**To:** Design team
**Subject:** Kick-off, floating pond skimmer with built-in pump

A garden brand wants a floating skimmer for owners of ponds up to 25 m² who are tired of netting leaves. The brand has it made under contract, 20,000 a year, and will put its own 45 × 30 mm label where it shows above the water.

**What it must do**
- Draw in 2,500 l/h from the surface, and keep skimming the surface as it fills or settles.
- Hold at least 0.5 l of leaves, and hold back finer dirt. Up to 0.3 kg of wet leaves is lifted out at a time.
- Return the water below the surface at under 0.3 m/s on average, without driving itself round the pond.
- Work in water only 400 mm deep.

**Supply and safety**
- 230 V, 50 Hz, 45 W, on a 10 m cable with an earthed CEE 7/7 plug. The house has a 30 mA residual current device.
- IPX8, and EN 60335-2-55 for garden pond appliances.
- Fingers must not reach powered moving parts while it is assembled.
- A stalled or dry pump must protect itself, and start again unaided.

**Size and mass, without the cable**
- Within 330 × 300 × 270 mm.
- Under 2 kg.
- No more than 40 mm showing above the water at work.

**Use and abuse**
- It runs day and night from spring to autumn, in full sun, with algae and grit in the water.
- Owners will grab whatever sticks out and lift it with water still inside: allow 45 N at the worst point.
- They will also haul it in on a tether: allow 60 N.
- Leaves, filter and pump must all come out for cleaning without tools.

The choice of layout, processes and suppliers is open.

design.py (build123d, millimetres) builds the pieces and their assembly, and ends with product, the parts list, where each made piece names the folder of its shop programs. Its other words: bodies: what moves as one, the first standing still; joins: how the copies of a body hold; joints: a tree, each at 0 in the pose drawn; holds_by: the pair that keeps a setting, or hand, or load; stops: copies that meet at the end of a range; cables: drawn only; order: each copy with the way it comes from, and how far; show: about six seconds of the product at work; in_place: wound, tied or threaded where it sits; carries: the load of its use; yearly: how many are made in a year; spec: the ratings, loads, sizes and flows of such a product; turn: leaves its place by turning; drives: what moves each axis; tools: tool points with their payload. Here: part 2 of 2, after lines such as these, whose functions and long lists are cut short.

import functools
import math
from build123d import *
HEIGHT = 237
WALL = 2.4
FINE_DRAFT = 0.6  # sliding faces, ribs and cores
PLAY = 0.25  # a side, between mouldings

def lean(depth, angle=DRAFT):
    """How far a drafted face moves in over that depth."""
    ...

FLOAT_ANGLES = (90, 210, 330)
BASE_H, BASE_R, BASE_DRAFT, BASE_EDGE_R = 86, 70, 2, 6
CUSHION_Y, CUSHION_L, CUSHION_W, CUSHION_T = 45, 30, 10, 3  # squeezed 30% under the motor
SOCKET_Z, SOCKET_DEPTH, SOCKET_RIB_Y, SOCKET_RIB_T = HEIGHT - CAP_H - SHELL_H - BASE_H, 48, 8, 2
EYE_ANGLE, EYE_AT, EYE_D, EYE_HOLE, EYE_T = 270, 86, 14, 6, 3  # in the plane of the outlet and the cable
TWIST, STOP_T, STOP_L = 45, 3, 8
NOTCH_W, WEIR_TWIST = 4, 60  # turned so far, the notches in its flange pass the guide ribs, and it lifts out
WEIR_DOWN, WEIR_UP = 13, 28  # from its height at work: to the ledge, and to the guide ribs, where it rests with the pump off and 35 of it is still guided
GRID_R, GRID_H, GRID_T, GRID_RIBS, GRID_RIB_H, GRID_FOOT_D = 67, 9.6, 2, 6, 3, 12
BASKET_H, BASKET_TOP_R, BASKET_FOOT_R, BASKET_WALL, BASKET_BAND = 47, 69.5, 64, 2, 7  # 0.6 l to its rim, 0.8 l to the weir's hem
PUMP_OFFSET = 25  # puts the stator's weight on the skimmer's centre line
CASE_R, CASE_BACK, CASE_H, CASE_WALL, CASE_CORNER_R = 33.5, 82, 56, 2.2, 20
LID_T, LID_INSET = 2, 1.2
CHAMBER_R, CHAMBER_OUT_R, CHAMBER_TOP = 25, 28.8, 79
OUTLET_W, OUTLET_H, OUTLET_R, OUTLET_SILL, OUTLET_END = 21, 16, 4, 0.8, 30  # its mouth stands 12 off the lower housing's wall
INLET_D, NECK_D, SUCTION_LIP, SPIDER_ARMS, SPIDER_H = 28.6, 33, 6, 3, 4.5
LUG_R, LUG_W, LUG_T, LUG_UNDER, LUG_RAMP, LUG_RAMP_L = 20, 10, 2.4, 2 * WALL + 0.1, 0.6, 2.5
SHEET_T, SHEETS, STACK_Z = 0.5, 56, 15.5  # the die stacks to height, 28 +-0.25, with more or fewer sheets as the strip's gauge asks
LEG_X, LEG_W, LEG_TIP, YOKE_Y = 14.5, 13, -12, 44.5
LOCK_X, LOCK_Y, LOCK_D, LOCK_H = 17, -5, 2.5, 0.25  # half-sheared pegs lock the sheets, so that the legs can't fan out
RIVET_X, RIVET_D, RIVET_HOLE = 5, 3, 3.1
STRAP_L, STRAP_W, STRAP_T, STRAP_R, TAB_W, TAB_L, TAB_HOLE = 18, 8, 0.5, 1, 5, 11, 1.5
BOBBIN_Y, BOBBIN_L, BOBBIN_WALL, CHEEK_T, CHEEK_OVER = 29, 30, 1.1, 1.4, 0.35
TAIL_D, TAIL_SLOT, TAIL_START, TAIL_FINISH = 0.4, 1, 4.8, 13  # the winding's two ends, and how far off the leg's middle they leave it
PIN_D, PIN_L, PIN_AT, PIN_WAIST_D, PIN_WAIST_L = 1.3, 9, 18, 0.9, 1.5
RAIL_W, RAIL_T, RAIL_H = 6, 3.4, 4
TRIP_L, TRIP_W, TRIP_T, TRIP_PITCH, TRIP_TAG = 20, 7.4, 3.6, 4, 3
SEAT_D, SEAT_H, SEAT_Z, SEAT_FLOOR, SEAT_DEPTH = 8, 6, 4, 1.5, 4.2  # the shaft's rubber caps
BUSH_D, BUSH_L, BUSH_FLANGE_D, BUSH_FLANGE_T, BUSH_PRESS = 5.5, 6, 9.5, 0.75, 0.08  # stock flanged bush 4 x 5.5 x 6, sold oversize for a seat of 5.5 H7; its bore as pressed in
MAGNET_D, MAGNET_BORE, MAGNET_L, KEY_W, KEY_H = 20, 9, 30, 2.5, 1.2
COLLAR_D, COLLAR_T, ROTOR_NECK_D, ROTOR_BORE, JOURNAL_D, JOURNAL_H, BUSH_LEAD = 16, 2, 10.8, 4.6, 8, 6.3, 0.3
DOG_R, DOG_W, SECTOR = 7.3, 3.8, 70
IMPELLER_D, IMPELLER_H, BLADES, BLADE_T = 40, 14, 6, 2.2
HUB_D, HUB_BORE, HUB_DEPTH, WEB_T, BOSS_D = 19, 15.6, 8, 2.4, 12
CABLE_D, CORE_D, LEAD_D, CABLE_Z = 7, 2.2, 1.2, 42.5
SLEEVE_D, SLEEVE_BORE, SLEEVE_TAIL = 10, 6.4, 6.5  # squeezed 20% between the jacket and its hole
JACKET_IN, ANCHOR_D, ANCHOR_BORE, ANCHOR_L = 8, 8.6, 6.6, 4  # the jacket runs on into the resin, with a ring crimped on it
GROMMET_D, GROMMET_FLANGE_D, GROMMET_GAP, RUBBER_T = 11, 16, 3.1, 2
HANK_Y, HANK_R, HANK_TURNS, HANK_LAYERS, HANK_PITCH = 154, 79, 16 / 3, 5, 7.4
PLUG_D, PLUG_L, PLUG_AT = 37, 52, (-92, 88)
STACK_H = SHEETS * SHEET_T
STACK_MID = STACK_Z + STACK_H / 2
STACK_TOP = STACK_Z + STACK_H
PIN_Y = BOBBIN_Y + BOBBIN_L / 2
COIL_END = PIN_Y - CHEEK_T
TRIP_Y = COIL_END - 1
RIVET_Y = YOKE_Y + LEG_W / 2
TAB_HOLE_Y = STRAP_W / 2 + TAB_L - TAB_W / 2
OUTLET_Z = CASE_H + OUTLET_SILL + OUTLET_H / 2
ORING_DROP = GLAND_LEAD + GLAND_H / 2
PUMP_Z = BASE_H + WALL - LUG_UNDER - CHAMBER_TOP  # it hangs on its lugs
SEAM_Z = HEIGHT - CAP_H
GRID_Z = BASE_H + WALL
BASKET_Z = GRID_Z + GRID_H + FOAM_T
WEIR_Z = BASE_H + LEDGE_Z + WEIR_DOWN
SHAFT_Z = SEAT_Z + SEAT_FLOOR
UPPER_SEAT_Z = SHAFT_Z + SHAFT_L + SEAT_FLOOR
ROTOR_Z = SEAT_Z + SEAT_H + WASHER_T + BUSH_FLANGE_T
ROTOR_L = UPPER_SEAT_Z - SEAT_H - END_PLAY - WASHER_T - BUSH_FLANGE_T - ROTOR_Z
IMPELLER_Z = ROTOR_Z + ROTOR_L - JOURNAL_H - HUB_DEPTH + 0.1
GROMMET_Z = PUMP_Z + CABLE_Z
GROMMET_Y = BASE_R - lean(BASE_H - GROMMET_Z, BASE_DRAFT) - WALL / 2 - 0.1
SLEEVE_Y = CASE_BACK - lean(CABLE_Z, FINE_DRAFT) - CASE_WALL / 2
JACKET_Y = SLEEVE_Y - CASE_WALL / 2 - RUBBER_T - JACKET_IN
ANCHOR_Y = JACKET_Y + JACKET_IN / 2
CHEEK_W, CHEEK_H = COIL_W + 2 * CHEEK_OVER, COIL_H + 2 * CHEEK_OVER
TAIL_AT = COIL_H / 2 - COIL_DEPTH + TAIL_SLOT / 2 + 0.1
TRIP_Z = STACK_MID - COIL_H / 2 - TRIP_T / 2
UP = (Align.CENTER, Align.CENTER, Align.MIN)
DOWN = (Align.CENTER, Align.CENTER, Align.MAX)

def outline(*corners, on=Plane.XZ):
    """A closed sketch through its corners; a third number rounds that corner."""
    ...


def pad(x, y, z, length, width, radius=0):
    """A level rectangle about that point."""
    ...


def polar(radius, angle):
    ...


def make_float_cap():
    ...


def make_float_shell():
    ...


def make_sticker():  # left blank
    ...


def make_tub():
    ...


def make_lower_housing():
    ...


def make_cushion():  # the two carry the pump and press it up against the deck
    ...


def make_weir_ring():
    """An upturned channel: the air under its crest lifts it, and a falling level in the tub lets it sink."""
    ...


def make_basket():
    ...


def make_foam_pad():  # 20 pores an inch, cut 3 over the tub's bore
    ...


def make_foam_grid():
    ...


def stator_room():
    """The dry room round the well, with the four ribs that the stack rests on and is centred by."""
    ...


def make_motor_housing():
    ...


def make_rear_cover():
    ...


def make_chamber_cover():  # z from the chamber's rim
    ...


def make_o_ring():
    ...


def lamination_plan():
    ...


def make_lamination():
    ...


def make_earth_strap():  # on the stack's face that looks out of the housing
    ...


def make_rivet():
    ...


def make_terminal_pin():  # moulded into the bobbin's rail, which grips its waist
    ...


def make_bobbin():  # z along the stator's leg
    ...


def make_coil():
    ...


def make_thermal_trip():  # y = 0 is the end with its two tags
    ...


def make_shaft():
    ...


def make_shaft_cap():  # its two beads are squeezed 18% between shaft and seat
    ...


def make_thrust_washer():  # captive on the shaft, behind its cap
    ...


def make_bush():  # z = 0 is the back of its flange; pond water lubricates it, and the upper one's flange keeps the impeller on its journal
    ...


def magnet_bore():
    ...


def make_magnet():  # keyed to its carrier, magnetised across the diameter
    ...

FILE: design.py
@functools.cache
def make_rotor_carrier():  # moulded through the magnet
    back, neck, shoulder = COLLAR_T + MAGNET_L, 2 * COLLAR_T + MAGNET_L, ROTOR_L - JOURNAL_H
    with BuildPart() as carrier:
        Cylinder(COLLAR_D / 2, COLLAR_T, align=UP)
        extrude(magnet_bore(), back)
        revolve(outline((0, back), (COLLAR_D / 2, back), (COLLAR_D / 2, neck), (ROTOR_NECK_D / 2, neck), (ROTOR_NECK_D / 2 - lean(shoulder - neck, FINE_DRAFT), shoulder),
                        (JOURNAL_D / 2, shoulder), (JOURNAL_D / 2, ROTOR_L - 0.3), (JOURNAL_D / 2 - 0.3, ROTOR_L), (0, ROTOR_L)), Axis.Z)
        # The dog that drives the impeller
        extrude(pad(DOG_R / 2, 0, neck, DOG_R, DOG_W), shoulder - neck, taper=FINE_DRAFT)
        # A bush's seat in each end, reamed H7; between them the bore stands clear of the shaft
        seat = BUSH_D / 2
        half = [(seat + BUSH_LEAD, 0), (seat, BUSH_LEAD), (seat, BUSH_L), (ROTOR_BORE / 2 + lean(ROTOR_L / 2 - BUSH_L, FINE_DRAFT), BUSH_L)]
        revolve(outline((0, 0), *half, (ROTOR_BORE / 2, ROTOR_L / 2), *[(r, ROTOR_L - z) for r, z in half[::-1]], (0, ROTOR_L)), Axis.Z, mode=Mode.SUBTRACT)
    return carrier.part


@functools.cache
def make_impeller():  # straight blades, since the motor starts either way
    web = HUB_DEPTH + WEB_T
    with BuildPart() as impeller:
        revolve(outline((0, 0), (HUB_D / 2, 0), (HUB_D / 2 - lean(web, FINE_DRAFT), web, 1.5), (BOSS_D / 2, web), (BOSS_D / 2 - 0.1, IMPELLER_H), (0, IMPELLER_H)), Axis.Z)
        for k in range(BLADES // 2):
            extrude(pad(0, 0, 0, IMPELLER_D, BLADE_T).rotate(Axis.Z, k * 360 / BLADES), IMPELLER_H - 1.5, taper=FINE_DRAFT)
        Cone(HUB_BORE / 2 + lean(HUB_DEPTH, FINE_DRAFT), HUB_BORE / 2, HUB_DEPTH, align=UP, mode=Mode.SUBTRACT)
        Hole((JOURNAL_D + PLAY) / 2)
        # The sector that the rotor's dog meets after its free run
        with BuildSketch(Plane.XY.offset(HUB_DEPTH)) as sector:
            Circle(HUB_BORE / 2 + 0.8)
            Circle(ROTOR_NECK_D / 2 + 0.2, mode=Mode.SUBTRACT)
            Polygon((0, 0), polar(HUB_D, -SECTOR / 2), polar(HUB_D, SECTOR / 2), align=None, mode=Mode.INTERSECT)
        extrude(sector.sketch, 1 - HUB_DEPTH, dir=(0, 0, 1), taper=FINE_DRAFT)
    return impeller.part


# ---------------------------------------------------------------- wiring

def make_cable_sleeve():  # z along the cable, from the middle of the housing's wall
    wall, bore, neck = CASE_WALL / 2 + 0.05, SLEEVE_BORE / 2, SLEEVE_D / 2 + 0.1
    with BuildPart() as sleeve:
        revolve(outline((bore, -wall - RUBBER_T), (neck - 0.3, -wall - RUBBER_T), (neck + 1, -wall), (neck, -wall), (neck, wall), (neck + 2, wall),
                        (neck + 2, wall + RUBBER_T), (neck, wall + RUBBER_T), (bore + 1, wall + SLEEVE_TAIL), (bore, wall + SLEEVE_TAIL)), Axis.Z)
    return sleeve.part


def make_anchor_ring():  # crimped on the jacket, it takes the cable's pull into the resin
    with BuildPart() as ring:
        Cylinder(ANCHOR_D / 2, ANCHOR_L)
        Hole(ANCHOR_BORE / 2)
    return ring.part


def make_grommet():
    half = [(CABLE_D / 2, GROMMET_GAP / 2 + RUBBER_T), (GROMMET_FLANGE_D / 2, GROMMET_GAP / 2 + RUBBER_T, 1), (GROMMET_FLANGE_D / 2, GROMMET_GAP / 2), (GROMMET_D / 2 + 0.1, GROMMET_GAP / 2)]
    with BuildPart() as grommet:
        revolve(outline(*half, *[(r, -z, *rest) for r, z, *rest in half[::-1]]), Axis.Z)
    return grommet.part


def make_plug():  # CEE 7/7: pins 4.8 x 19, 19 apart; z from its face toward the cable
    with BuildPart() as plug:
        revolve(outline((0, 0), (PLUG_D / 2, 0, 1), (PLUG_D / 2, 18), (11, 26, 6), (9, 38), (5.5, 40), (4.5, PLUG_L), (0, PLUG_L)), Axis.Z)
        with Locations((9.5, 0), (-9.5, 0)):
            Cylinder(2.4, 19, align=DOWN)
        fillet(plug.edges().group_by(Axis.Z)[0], 2)
        with Locations((0, PLUG_D / 2), (0, -PLUG_D / 2)):
            Box(4, 4, 16, align=UP, mode=Mode.SUBTRACT)
    return plug.part


def leads():
    """Each wire inside the potting: diameter, colour, and the corners of its way.

    The three cores come up to the housing's open mouth, and are soldered there in plain view. Earth is the longest, and the last to go taut."""
    start, turn = JACKET_Y, JACKET_Y - 3.4 * CORE_D
    tip, tag, wrap = PIN_Y + PIN_L, TRIP_Y + TRIP_TAG, PIN_Y + RAIL_H + 1
    low, high, core = STACK_MID - PIN_AT, STACK_MID + PIN_AT, CABLE_Z - 0.7
    live, lead = -LEG_X + TRIP_PITCH / 2, -LEG_X - TRIP_PITCH / 2
    loop, earth, strap = LEG_X + LEG_W / 2 + 1, CABLE_Z + 1.4, STACK_Z - STRAP_T - CORE_D / 2 + 0.2
    tails = [(TAIL_D, "orange", [(x + off, COIL_END, STACK_MID + side * TAIL_AT), (x + off, wrap, STACK_MID + side * TAIL_AT), (x + PIN_D / 2, wrap, STACK_MID + side * PIN_AT)])
             for x in (-LEG_X, LEG_X) for side, off in ((-1, TAIL_START), (1, TAIL_FINISH))]
    return [
        (CORE_D, "brown", [(-1.2, start, core), (-1.2, turn, core), (live, turn, TRIP_Z), (live, tag, TRIP_Z)]),  # live to the trip
        (LEAD_D, "red", [(lead, tag, TRIP_Z), (lead, tip - 2, TRIP_Z), (-LEG_X, tip - 2, low - PIN_D / 2)]),  # trip to the first coil
        (LEAD_D, "red", [(PIN_D / 2 - LEG_X, tip - 1, high), (LEG_X - PIN_D / 2, tip - 1, high)]),  # coil to coil, before the stator goes in
        (CORE_D, "blue", [(1.2, start, core), (1.2, turn, core), (LEG_X, turn, low), (LEG_X, tip, low)]),  # second coil to neutral
        (CORE_D, "green", [(0, start, earth), (0, turn, earth), (loop, turn, earth), (loop, start + 1, strap), (0, RIVET_Y + TAB_HOLE_Y, strap)]),  # earth to the stack
        *tails,  # each winding's ends, through the cheek's slots to its pins
    ]


def lead_way(d, corners):
    return FilletPolyline(*corners, radius=3.1 * d, mode=Mode.PRIVATE) if len(corners) > 2 else Polyline(*corners, mode=Mode.PRIVATE)


@functools.cache
def make_potting():  # epoxy, poured round the stator and its leads; it fills every gap, also in and round the bobbins
    ways = [(d, lead_way(d, corners).wire()) for d, _, corners in leads()]
    with BuildPart() as resin:
        add(stator_room())
        split(bisect_by=Plane.XY.offset(LID_T))
        extrude(lamination_plan().moved(Pos(Z=STACK_Z)), STACK_H, mode=Mode.SUBTRACT)
        with Locations((LOCK_X, LOCK_Y, STACK_TOP), (-LOCK_X, LOCK_Y, STACK_TOP)):
            Cylinder(LOCK_D / 2, LOCK_H, align=UP, mode=Mode.SUBTRACT)
        with Locations((0, BOBBIN_Y, STACK_MID)):
            Box(2 * LEG_X + CHEEK_W, BOBBIN_L, CHEEK_H, mode=Mode.SUBTRACT)
        with Locations(*[(x, PIN_Y, STACK_MID + z) for x in (LEG_X, -LEG_X) for z in (PIN_AT, -PIN_AT)]):
            Box(RAIL_W, RAIL_H, RAIL_T, align=(Align.CENTER, Align.MIN, Align.CENTER), mode=Mode.SUBTRACT)
            Cylinder(PIN_D / 2, PIN_L, align=UP, rotation=(-90, 0, 0), mode=Mode.SUBTRACT)
        with Locations((-LEG_X, TRIP_Y, TRIP_Z)):
            add(make_thermal_trip(), mode=Mode.SUBTRACT)
        with Locations((0, RIVET_Y, STACK_Z - STRAP_T)):
            add(make_earth_strap(), mode=Mode.SUBTRACT)
        with Locations(*[(x, RIVET_Y, STACK_TOP) for x in (RIVET_X, -RIVET_X)]):
            add(make_rivet(), mode=Mode.SUBTRACT)
            Cylinder(RIVET_HOLE / 2 + 0.1, STACK_H + STRAP_T, align=DOWN, mode=Mode.SUBTRACT)
        with Locations(Location((0, SLEEVE_Y, CABLE_Z), (90, 0, 0))):
            Cylinder(SLEEVE_D / 2 + 1.1, CASE_WALL / 2 + 0.05 + RUBBER_T, align=UP, mode=Mode.SUBTRACT)
        with Locations(Location((0, ANCHOR_Y, CABLE_Z), (90, 0, 0))):
            Cylinder(CABLE_D / 2, JACKET_IN, mode=Mode.SUBTRACT)
            Cylinder(ANCHOR_D / 2, ANCHOR_L, mode=Mode.SUBTRACT)
        for d, way in ways:
            sweep(Face(Wire.make_circle(d / 2 + 0.15, Plane(way @ 0, z_dir=way % 0))), way, mode=Mode.SUBTRACT)
    return resin.part


# ---------------------------------------------------------------- assembly

PUMP = Pos(0, -PUMP_OFFSET, PUMP_Z)
ALONG_Y = Rot(-90, 0, 0)
FLIP = Rot(180, 0, 0)
DOG_HALF = DOG_W / 2 - lean(ROTOR_L - JOURNAL_H - MAGNET_L - 2 * COLLAR_T, FINE_DRAFT)
DOG_ANGLE = SECTOR / 2 + math.degrees(math.asin(DOG_HALF / (ROTOR_NECK_D / 2 + 0.2)))  # where the dog meets the sector
FREE_RUN = 360 - 2 * DOG_ANGLE


def in_pump(x, y, z):
    return [x, y - PUMP_OFFSET, z + PUMP_Z]


def lead_cable(d, colour, corners):
    stations = []
    for edge in lead_way(d, corners).wire().order_edges():
        for t in (0, 0.5, 1) if edge.geom_type == GeomType.CIRCLE else (0, 1):
            if not stations or (edge @ t - stations[-1][0]).length > 1:
                stations.append((edge @ t, edge % t))
    return {"d": d, "finish": f"{colour} plastic", "through": [["hull", in_pump(*at), list(way)] for at, way in stations]}


def mains_cable():
    """10 m: out through the sleeve and the grommet, coiled in a hank, and on to the plug."""
    top, steps, width = CABLE_D / 2 + (HANK_LAYERS - 1) * HANK_PITCH, round(6 * HANK_TURNS), HANK_TURNS * HANK_PITCH
    way = [(in_pump(0, JACKET_Y, CABLE_Z), [0, 1, 0]), ([0, GROMMET_Y + 8, GROMMET_Z], [0, 1, 0]),
           ([HANK_R - width, HANK_Y, top + HANK_PITCH + 1], [0, 1, 0])]
    for k in range(1, HANK_LAYERS * steps - 1):
        layer, step = divmod(k, steps)
        inward = step / steps if layer % 2 else 1 - step / steps
        x, y = polar(HANK_R - inward * width, 60 * k)
        way.append(([x, HANK_Y + y, top - layer * HANK_PITCH], [*polar(1, 60 * k + 90), 0]))
    way.append(([PLUG_AT[0], PLUG_AT[1] + PLUG_L, PLUG_D / 2], [0, -1, 0]))
    return {"d": CABLE_D, "finish": "black rubber", "through": [["hull", at, heading] for at, heading in way]}


if __name__ == "__main__":
    lamination, pin, rivet, coil = make_lamination(), make_terminal_pin(), make_rivet(), make_coil()
    washer, bush, cushion = make_thrust_washer(), make_bush(), make_cushion()
    assembly = Compound(children=[
        Pos(0, 0, BASE_H) * make_tub(),  # Tub-1
        Pos(0, 0, 0) * make_lower_housing(),  # Lower housing-1
        *[Pos(0, y, WALL) * cushion for y in (-CUSHION_Y, CUSHION_Y)],  # Cushion
        *[Location((0, 0, SEAM_Z), angle) * make_float_shell() for angle in FLOAT_ANGLES],  # Float shell
        *[Location((0, 0, SEAM_Z), angle) * make_float_cap() for angle in FLOAT_ANGLES],  # Float cap
        Location((0, 0, SEAM_Z), FLOAT_ANGLES[0]) * make_sticker(),  # Sticker-1
        Pos(0, 0, WEIR_Z) * make_weir_ring(),  # Weir ring-1
        Pos(0, 0, BASKET_Z) * make_basket(),  # Basket-1
        Pos(0, 0, GRID_Z + GRID_H) * make_foam_pad(),  # Foam pad-1
        Pos(0, 0, GRID_Z) * make_foam_grid(),  # Foam grid-1
        PUMP * make_motor_housing(),  # Motor housing-1
        PUMP * make_rear_cover(),  # Rear cover-1
        PUMP * Pos(0, 0, CHAMBER_TOP) * make_chamber_cover(),  # Chamber cover-1
        PUMP * Pos(0, 0, CHAMBER_TOP - ORING_DROP) * make_o_ring(),  # O-ring-1
        *[PUMP * Pos(0, 0, STACK_Z + k * SHEET_T) * lamination for k in range(SHEETS)],  # Lamination
        PUMP * Pos(0, RIVET_Y, STACK_Z - STRAP_T) * make_earth_strap(),  # Earth strap-1
        *[PUMP * Pos(x, RIVET_Y, STACK_TOP) * rivet for x in (-RIVET_X, RIVET_X)],  # Rivet
        *[PUMP * Pos(x, BOBBIN_Y, STACK_MID) * ALONG_Y * make_bobbin() for x in (-LEG_X, LEG_X)],  # Bobbin
        *[PUMP * Pos(x, BOBBIN_Y, STACK_MID) * ALONG_Y * coil for x in (-LEG_X, LEG_X)],  # Coil
        *[PUMP * Pos(x, PIN_Y, STACK_MID + z) * ALONG_Y * pin for x in (-LEG_X, LEG_X) for z in (-PIN_AT, PIN_AT)],  # Terminal pin
        PUMP * Pos(-LEG_X, TRIP_Y, TRIP_Z) * make_thermal_trip(),  # Thermal trip-1
        PUMP * make_potting(),  # Potting-1
        PUMP * Pos(0, SLEEVE_Y, CABLE_Z) * ALONG_Y * make_cable_sleeve(),  # Cable sleeve-1
        PUMP * Pos(0, ANCHOR_Y, CABLE_Z) * ALONG_Y * make_anchor_ring(),  # Anchor ring-1
        Pos(0, GROMMET_Y, GROMMET_Z) * ALONG_Y * make_grommet(),  # Grommet-1
        PUMP * Pos(0, 0, SHAFT_Z) * make_shaft(),  # Shaft-1
        PUMP * Pos(0, 0, SEAT_Z) * make_shaft_cap(),  # Shaft cap-1
        PUMP * Pos(0, 0, UPPER_SEAT_Z) * FLIP * make_shaft_cap(),  # Shaft cap-2
        PUMP * Pos(0, 0, SEAT_Z + SEAT_H) * washer,  # Thrust washer-1
        PUMP * Pos(0, 0, ROTOR_Z + ROTOR_L + BUSH_FLANGE_T) * washer,  # Thrust washer-2
        PUMP * Pos(0, 0, ROTOR_Z) * make_rotor_carrier(),  # Rotor carrier-1
        PUMP * Pos(0, 0, ROTOR_Z + COLLAR_T) * make_magnet(),  # Rotor magnet-1
        PUMP * Pos(0, 0, ROTOR_Z) * bush,  # Bush-1
        PUMP * Pos(0, 0, ROTOR_Z + ROTOR_L) * FLIP * bush,  # Bush-2
        PUMP * Location((0, 0, IMPELLER_Z), DOG_ANGLE) * make_impeller(),  # Impeller-1
        Pos(*PLUG_AT, PLUG_D / 2) * ALONG_Y * Rot(0, 0, 90) * make_plug(),  # Mains plug-1
    ])

BLACK = "#24262d plastic"
ABOVE, BELOW = [0, 0, 1], [0, 0, -1]


def made(name, material, finish=BLACK):
    return {name: {"folder": name.lower().replace(" ", "_"), "material": material, "finish": finish}}


def put(copies, way, travel):
    return {"put": [copies] if isinstance(copies, str) else copies, "from": way, "travel": travel}


product = {
    "name": "Floating pond skimmer",
    "yearly": 20000,
    "pieces": {
        **made("Tub", "ASA"), **made("Lower housing", "ASA"), **made("Float shell", "ASA"), **made("Float cap", "ASA"),
        **made("Weir ring", "PP"), **made("Basket", "ASA"), **made("Foam grid", "PP"), **made("Foam pad", "foam", "#2f6fc4 foam"),
        **made("Motor housing", "PBT-GF30 V0"), **made("Rear cover", "PBT-GF30 V0"), **made("Chamber cover", "ABS"),
        **made("Lamination", "electrical steel M400-50A", "steel"), **made("Earth strap", "brass C260", "brass"),
        **made("Bobbin", "PBT-GF30 V0", "white plastic"), **made("Shaft cap", "rubber EPDM", "black rubber"),
        **made("Rotor carrier", "PP-GF30", "grey plastic"), **made("Impeller", "acetal (POM)", "white plastic"),
        "Sticker": {"bought": "self-adhesive film label 45 x 30", "material": "PET", "finish": "#c9d2e6 plastic", "grams": 0.3},
        "Cushion": {"bought": "self-adhesive closed-cell EPDM foam strip 30 x 10 x 3", "material": "foam", "finish": "black foam", "grams": 0.15},
        "O-ring": {"bought": "ORING 50x2", "material": "rubber EPDM", "finish": "black rubber"},
        "Rivet": {"bought": "RIVET 3x28.5"},
        "Coil": {"bought": "motor winding of enamelled copper wire 0.28, class F, 1300 turns, 115 V 22.5 W", "material": "copper", "finish": "copper", "grams": 79},  # the wire is bought, and wound on the bobbin here
        "Terminal pin": {"bought": "tinned solder terminal pin 1.3 x 9, grooved for moulding in", "material": "brass C260", "finish": "tin", "grams": 0.1},
        "Thermal trip": {"bought": "thermal cut-out 17AM, 105 C, self-resetting, 250 V 2 A, sleeved", "finish": "white plastic", "grams": 2},
        "Potting": {"bought": "epoxy potting resin, filled, UL 94 V0", "material": "resin", "finish": "black plastic", "grams": 284},
        "Cable sleeve": {"bought": "strain relief grommet for 7 mm cable, hole 10", "material": "rubber EPDM", "finish": "black rubber", "grams": 0.8},
        "Anchor ring": {"bought": "crimp ring for 7 mm cable, 8.6 x 4", "material": "brass C260", "finish": "brass", "grams": 0.8},
        "Grommet": {"bought": "grommet 7 x 11 x 16", "material": "rubber EPDM", "finish": "black rubber", "grams": 1},
        "Shaft": {"bought": "ground alumina ceramic shaft 4 x 74", "material": "ceramic", "finish": "white ceramic", "grams": 3.6},
        "Thrust washer": {"bought": "alumina ceramic thrust washer 4.2 x 9.5 x 1", "material": "ceramic", "finish": "white ceramic", "grams": 0.2},
        "Bush": {"bought": "flanged plain bush 4 x 5.5 x 6, flange 9.5 x 0.75, graphite-filled polymer for use under water", "material": "acetal (POM)", "finish": "dark grey plastic", "grams": 0.15},
        "Rotor magnet": {"bought": "ferrite motor rotor magnet 20 x 9 x 30, two poles", "material": "ferrite", "finish": "dark grey paint", "grams": 36},
        "Mains plug": {"bought": "moulded earthed mains plug CEE 7/7, IP44, 250 V 16 A, on 10 m of H05RN-F 3G0.75", "finish": "black rubber", "grams": 50},
    },
    "bodies": {
        "hull": ["Tub-1"],
        "weir": ["Weir ring-1"],
        "rotor": ["Rotor carrier-1", "Rotor magnet-1", "Bush-1", "Bush-2"],
        "impeller": ["Impeller-1"],
    },
    "joins": [
        *[[f"Float cap-{k}", f"Float shell-{k}", "weld"] for k in (1, 2, 3)],
        *[[f"Float shell-{k}", "Tub-1", "snap"] for k in (1, 2, 3)],
        ["Sticker-1", "Float cap-1", "glue"],
        ["Lower housing-1", "Tub-1", "snap"],
        *[[f"Cushion-{k}", "Lower housing-1", "glue"] for k in (1, 2)],
        ["Foam grid-1", "Tub-1", "rests"], ["Foam pad-1", "Tub-1", "press"], ["Basket-1", "Tub-1", "rests"],
        ["Chamber cover-1", "Motor housing-1", "snap"], ["Chamber cover-1", "Tub-1", "snap"],
        ["Cable sleeve-1", "Motor housing-1", "snap"],
        ["Rear cover-1", "Motor housing-1", "glue"],
        *[["Potting-1", copy, "glue"] for copy in ("Motor housing-1", "Rear cover-1", "Lamination-1", "Bobbin-1", "Bobbin-2", "Thermal trip-1", "Anchor ring-1")],
        ["Thermal trip-1", "Coil-1", "glue"],  # taped on before the resin is poured
        *[[f"Coil-{k}", f"Bobbin-{k}", "linked"] for k in (1, 2)],
        *[[f"Bobbin-{k // 2 + 1}", f"Terminal pin-{k + 1}", "overmould"] for k in range(4)],
        ["Shaft cap-1", "Motor housing-1", "press"], ["Shaft cap-2", "Chamber cover-1", "press"],
        ["Shaft-1", "Shaft cap-1", "press"], ["Shaft-1", "Shaft cap-2", "press"],
        ["Rotor carrier-1", "Rotor magnet-1", "overmould"], *[[f"Bush-{k}", "Rotor carrier-1", "press"] for k in (1, 2)],
    ],
    "joints": [
        {"name": "weir", "type": "turn-slide", "on": "hull", "moves": "weir", "at": [0, 0, WEIR_Z], "axis": ABOVE, "range": {"slide": [-WEIR_DOWN, WEIR_UP]},
         "holds_by": "load"},  # afloat; out of the water it drops to the ledge
        {"name": "rotor", "type": "hinge", "on": "hull", "moves": "rotor", "at": in_pump(0, 0, STACK_MID), "axis": ABOVE},
        {"name": "impeller", "type": "hinge", "on": "rotor", "moves": "impeller", "at": in_pump(0, 0, IMPELLER_Z + IMPELLER_H - JOURNAL_H / 2), "axis": ABOVE,
         "range": [0, FREE_RUN], "holds_by": "load"},
    ],
    "stops": [
        *[{"joint": "weir.slide", "at": at, "between": ["Weir ring-1", "Tub-1"]} for at in (-WEIR_DOWN, WEIR_UP)],
        *[{"joint": "impeller", "at": at, "between": ["Impeller-1", "Rotor carrier-1"]} for at in (0, FREE_RUN)],
    ],
    # Direct drive: 0.08 N m at 3000 rpm is 25 W at the shaft for 2500 l/h; the blade tips' 6.3 m/s give 2 m at shut-off.
    "drives": [{"joint": "rotor", "by": ["Coil-1", "Rotor magnet-1"], "rated": 0.08, "peak": 0.11, "speed": 18000, "brake": False}],
    "tools": [{"on": "Basket-1", "at": [0, 0, BASKET_Z + BASKET_H / 2], "payload_kg": 0.3}],
    "carries": [{"on": ["Basket-1"], "newtons": 3}],
    # One rail: 230 V 50 Hz, 0.43 A, from the plug. No driver, board or switch: the motor runs on the mains, and pulling the plug stops it.
    # The thermal trip guards a stalled or dry pump; the fuse and the 30 mA residual current device are the house's.
    # Brown: plug, thermal trip, Coil-1, link, Coil-2; blue back to the plug; green-yellow to the strap riveted on the stack.
    "cables": [mains_cable(), *[lead_cable(*lead) for lead in leads()]],
    "order": [
        *[{"group": f"bobbin {k}", "steps": [
            {"put": [f"Bobbin-{k}"]},
            put([f"Terminal pin-{2 * k - 1}", f"Terminal pin-{2 * k}"], [0, 1, 0], 12),  # laid in the mould
            {"put": [f"Coil-{k}"], "in_place": "wound"}]} for k in (1, 2)],
        {"group": "stator", "steps": [
            {"put": ["Lamination-1"]},
            *[put(f"Lamination-{k}", ABOVE, 5) for k in range(2, SHEETS + 1)],
            put("Earth strap-1", BELOW, 5),
            put(["Rivet-1", "Rivet-2"], ABOVE, 35),
            put("@bobbin 1", [0, -1, 0], 70),
            put("@bobbin 2", [0, -1, 0], 70),
            put("Thermal trip-1", BELOW, 10)]},
        {"group": "rotor", "steps": [
            {"put": ["Rotor magnet-1"]},
            put("Rotor carrier-1", ABOVE, 40),  # the magnet stands in the mould, and the carrier is shot through it
            put("Bush-1", BELOW, 10),
            put("Impeller-1", ABOVE, 20),
            put("Bush-2", ABOVE, 10),
            put("Shaft-1", ABOVE, 80),
            put("Thrust washer-1", BELOW, 10),
            put("Shaft cap-1", BELOW, 10),
            put("Thrust washer-2", ABOVE, 10),
            put("Shaft cap-2", ABOVE, 10)]},
        {"group": "chamber cover", "steps": [
            {"put": ["Chamber cover-1"]},
            put("O-ring-1", BELOW, 30)]},
        {"group": "pump", "steps": [
            {"put": ["Motor housing-1"]},
            put(["Cable sleeve-1", "Anchor ring-1"], [0, 1, 0], 15),  # both sit on the cable's end, and the ring passes the sleeve's hole
            put("@stator", BELOW, 55),
            {"put": ["Potting-1"], "in_place": "poured"},
            put("Rear cover-1", BELOW, 10),
            put("@rotor", ABOVE, 80),
            put("@chamber cover", ABOVE, 35)]},
        *[{"group": f"float {k}", "steps": [
            {"put": [f"Float shell-{k}"]},
            put(f"Float cap-{k}", ABOVE, 10),
            *([put("Sticker-1", ABOVE, 10)] if k == 1 else [])]} for k in (1, 2, 3)],
        {"group": "lower housing", "steps": [
            {"put": ["Lower housing-1"]},
            put(["Cushion-1", "Cushion-2"], ABOVE, 90)]},
        {"put": ["Tub-1"]},
        {**put("@pump", BELOW, 50), "turn": {"at": in_pump(0, 0, 0), "axis": ABOVE, "angle": TWIST}},
        put("Grommet-1", BELOW, 60),  # already threaded on the cable
        put("@lower housing", BELOW, 90),
        *[put(f"@float {k}", ABOVE, 100) for k in (1, 2, 3)],
        put("Foam grid-1", ABOVE, 160),
        put("Foam pad-1", ABOVE, 150),
        put("Basket-1", ABOVE, 130),
        {**put("Weir ring-1", ABOVE, 100), "turn": {"at": [0, 0, WEIR_Z], "axis": ABOVE, "angle": WEIR_TWIST}},
        put("Mains plug-1", ABOVE, 40),  # comes moulded on the cable
    ],
    # At rest the ring floats against its upper stop. The rotor takes up the impeller's free run, the pump draws the tub down, and the ring sinks and hunts.
    "show": [
        {"move": {"weir.slide": WEIR_UP, "impeller": FREE_RUN}, "seconds": 1},
        {"move": {"rotor": FREE_RUN, "impeller": 0}, "seconds": 0.6, "steady": True},
        {"move": {"rotor": 1440, "weir.slide": -6}, "seconds": 2, "steady": True},
        {"move": {"rotor": 2160, "weir.slide": 4}, "seconds": 1.2, "steady": True},
        {"move": {"rotor": 2880, "weir.slide": 0}, "seconds": 1.2, "steady": True},
    ],
    "spec": {
        "size": [297, 267, HEIGHT],
        "grams": 1750,
        "volts": 230, "watts": 45,
        "ip": 68,  # IPX8
        "loads": [
            {"on": "Float cap-2", "newtons": 45, "way": ABOVE},  # lifted out by one float, with the water in it
            {"on": "Tub-1", "newtons": 60, "way": [*polar(1, EYE_ANGLE), 0], "at": [*polar(EYE_AT + EYE_HOLE / 2, EYE_ANGLE), BASE_H + SOCKET_Z - EYE_T / 2]},  # hauled in by the tether
            {"joint": "rotor", "newton_metres": 0.11},
            {"in": "Motor housing-1", "bar": 0.2}],
        "flows": [  # from the top of the inlet's neck through spider and chamber to the outlet
            {"of": "water", "bar": 0.2, "in": [0, -PUMP_OFFSET - INLET_D / 4, GRID_Z + LUG_T], "out": in_pump(OUTLET_W / 4, 1.5 - OUTLET_END, OUTLET_Z), "bore": 15}],  # by area: spider and vane divide it
    },
}
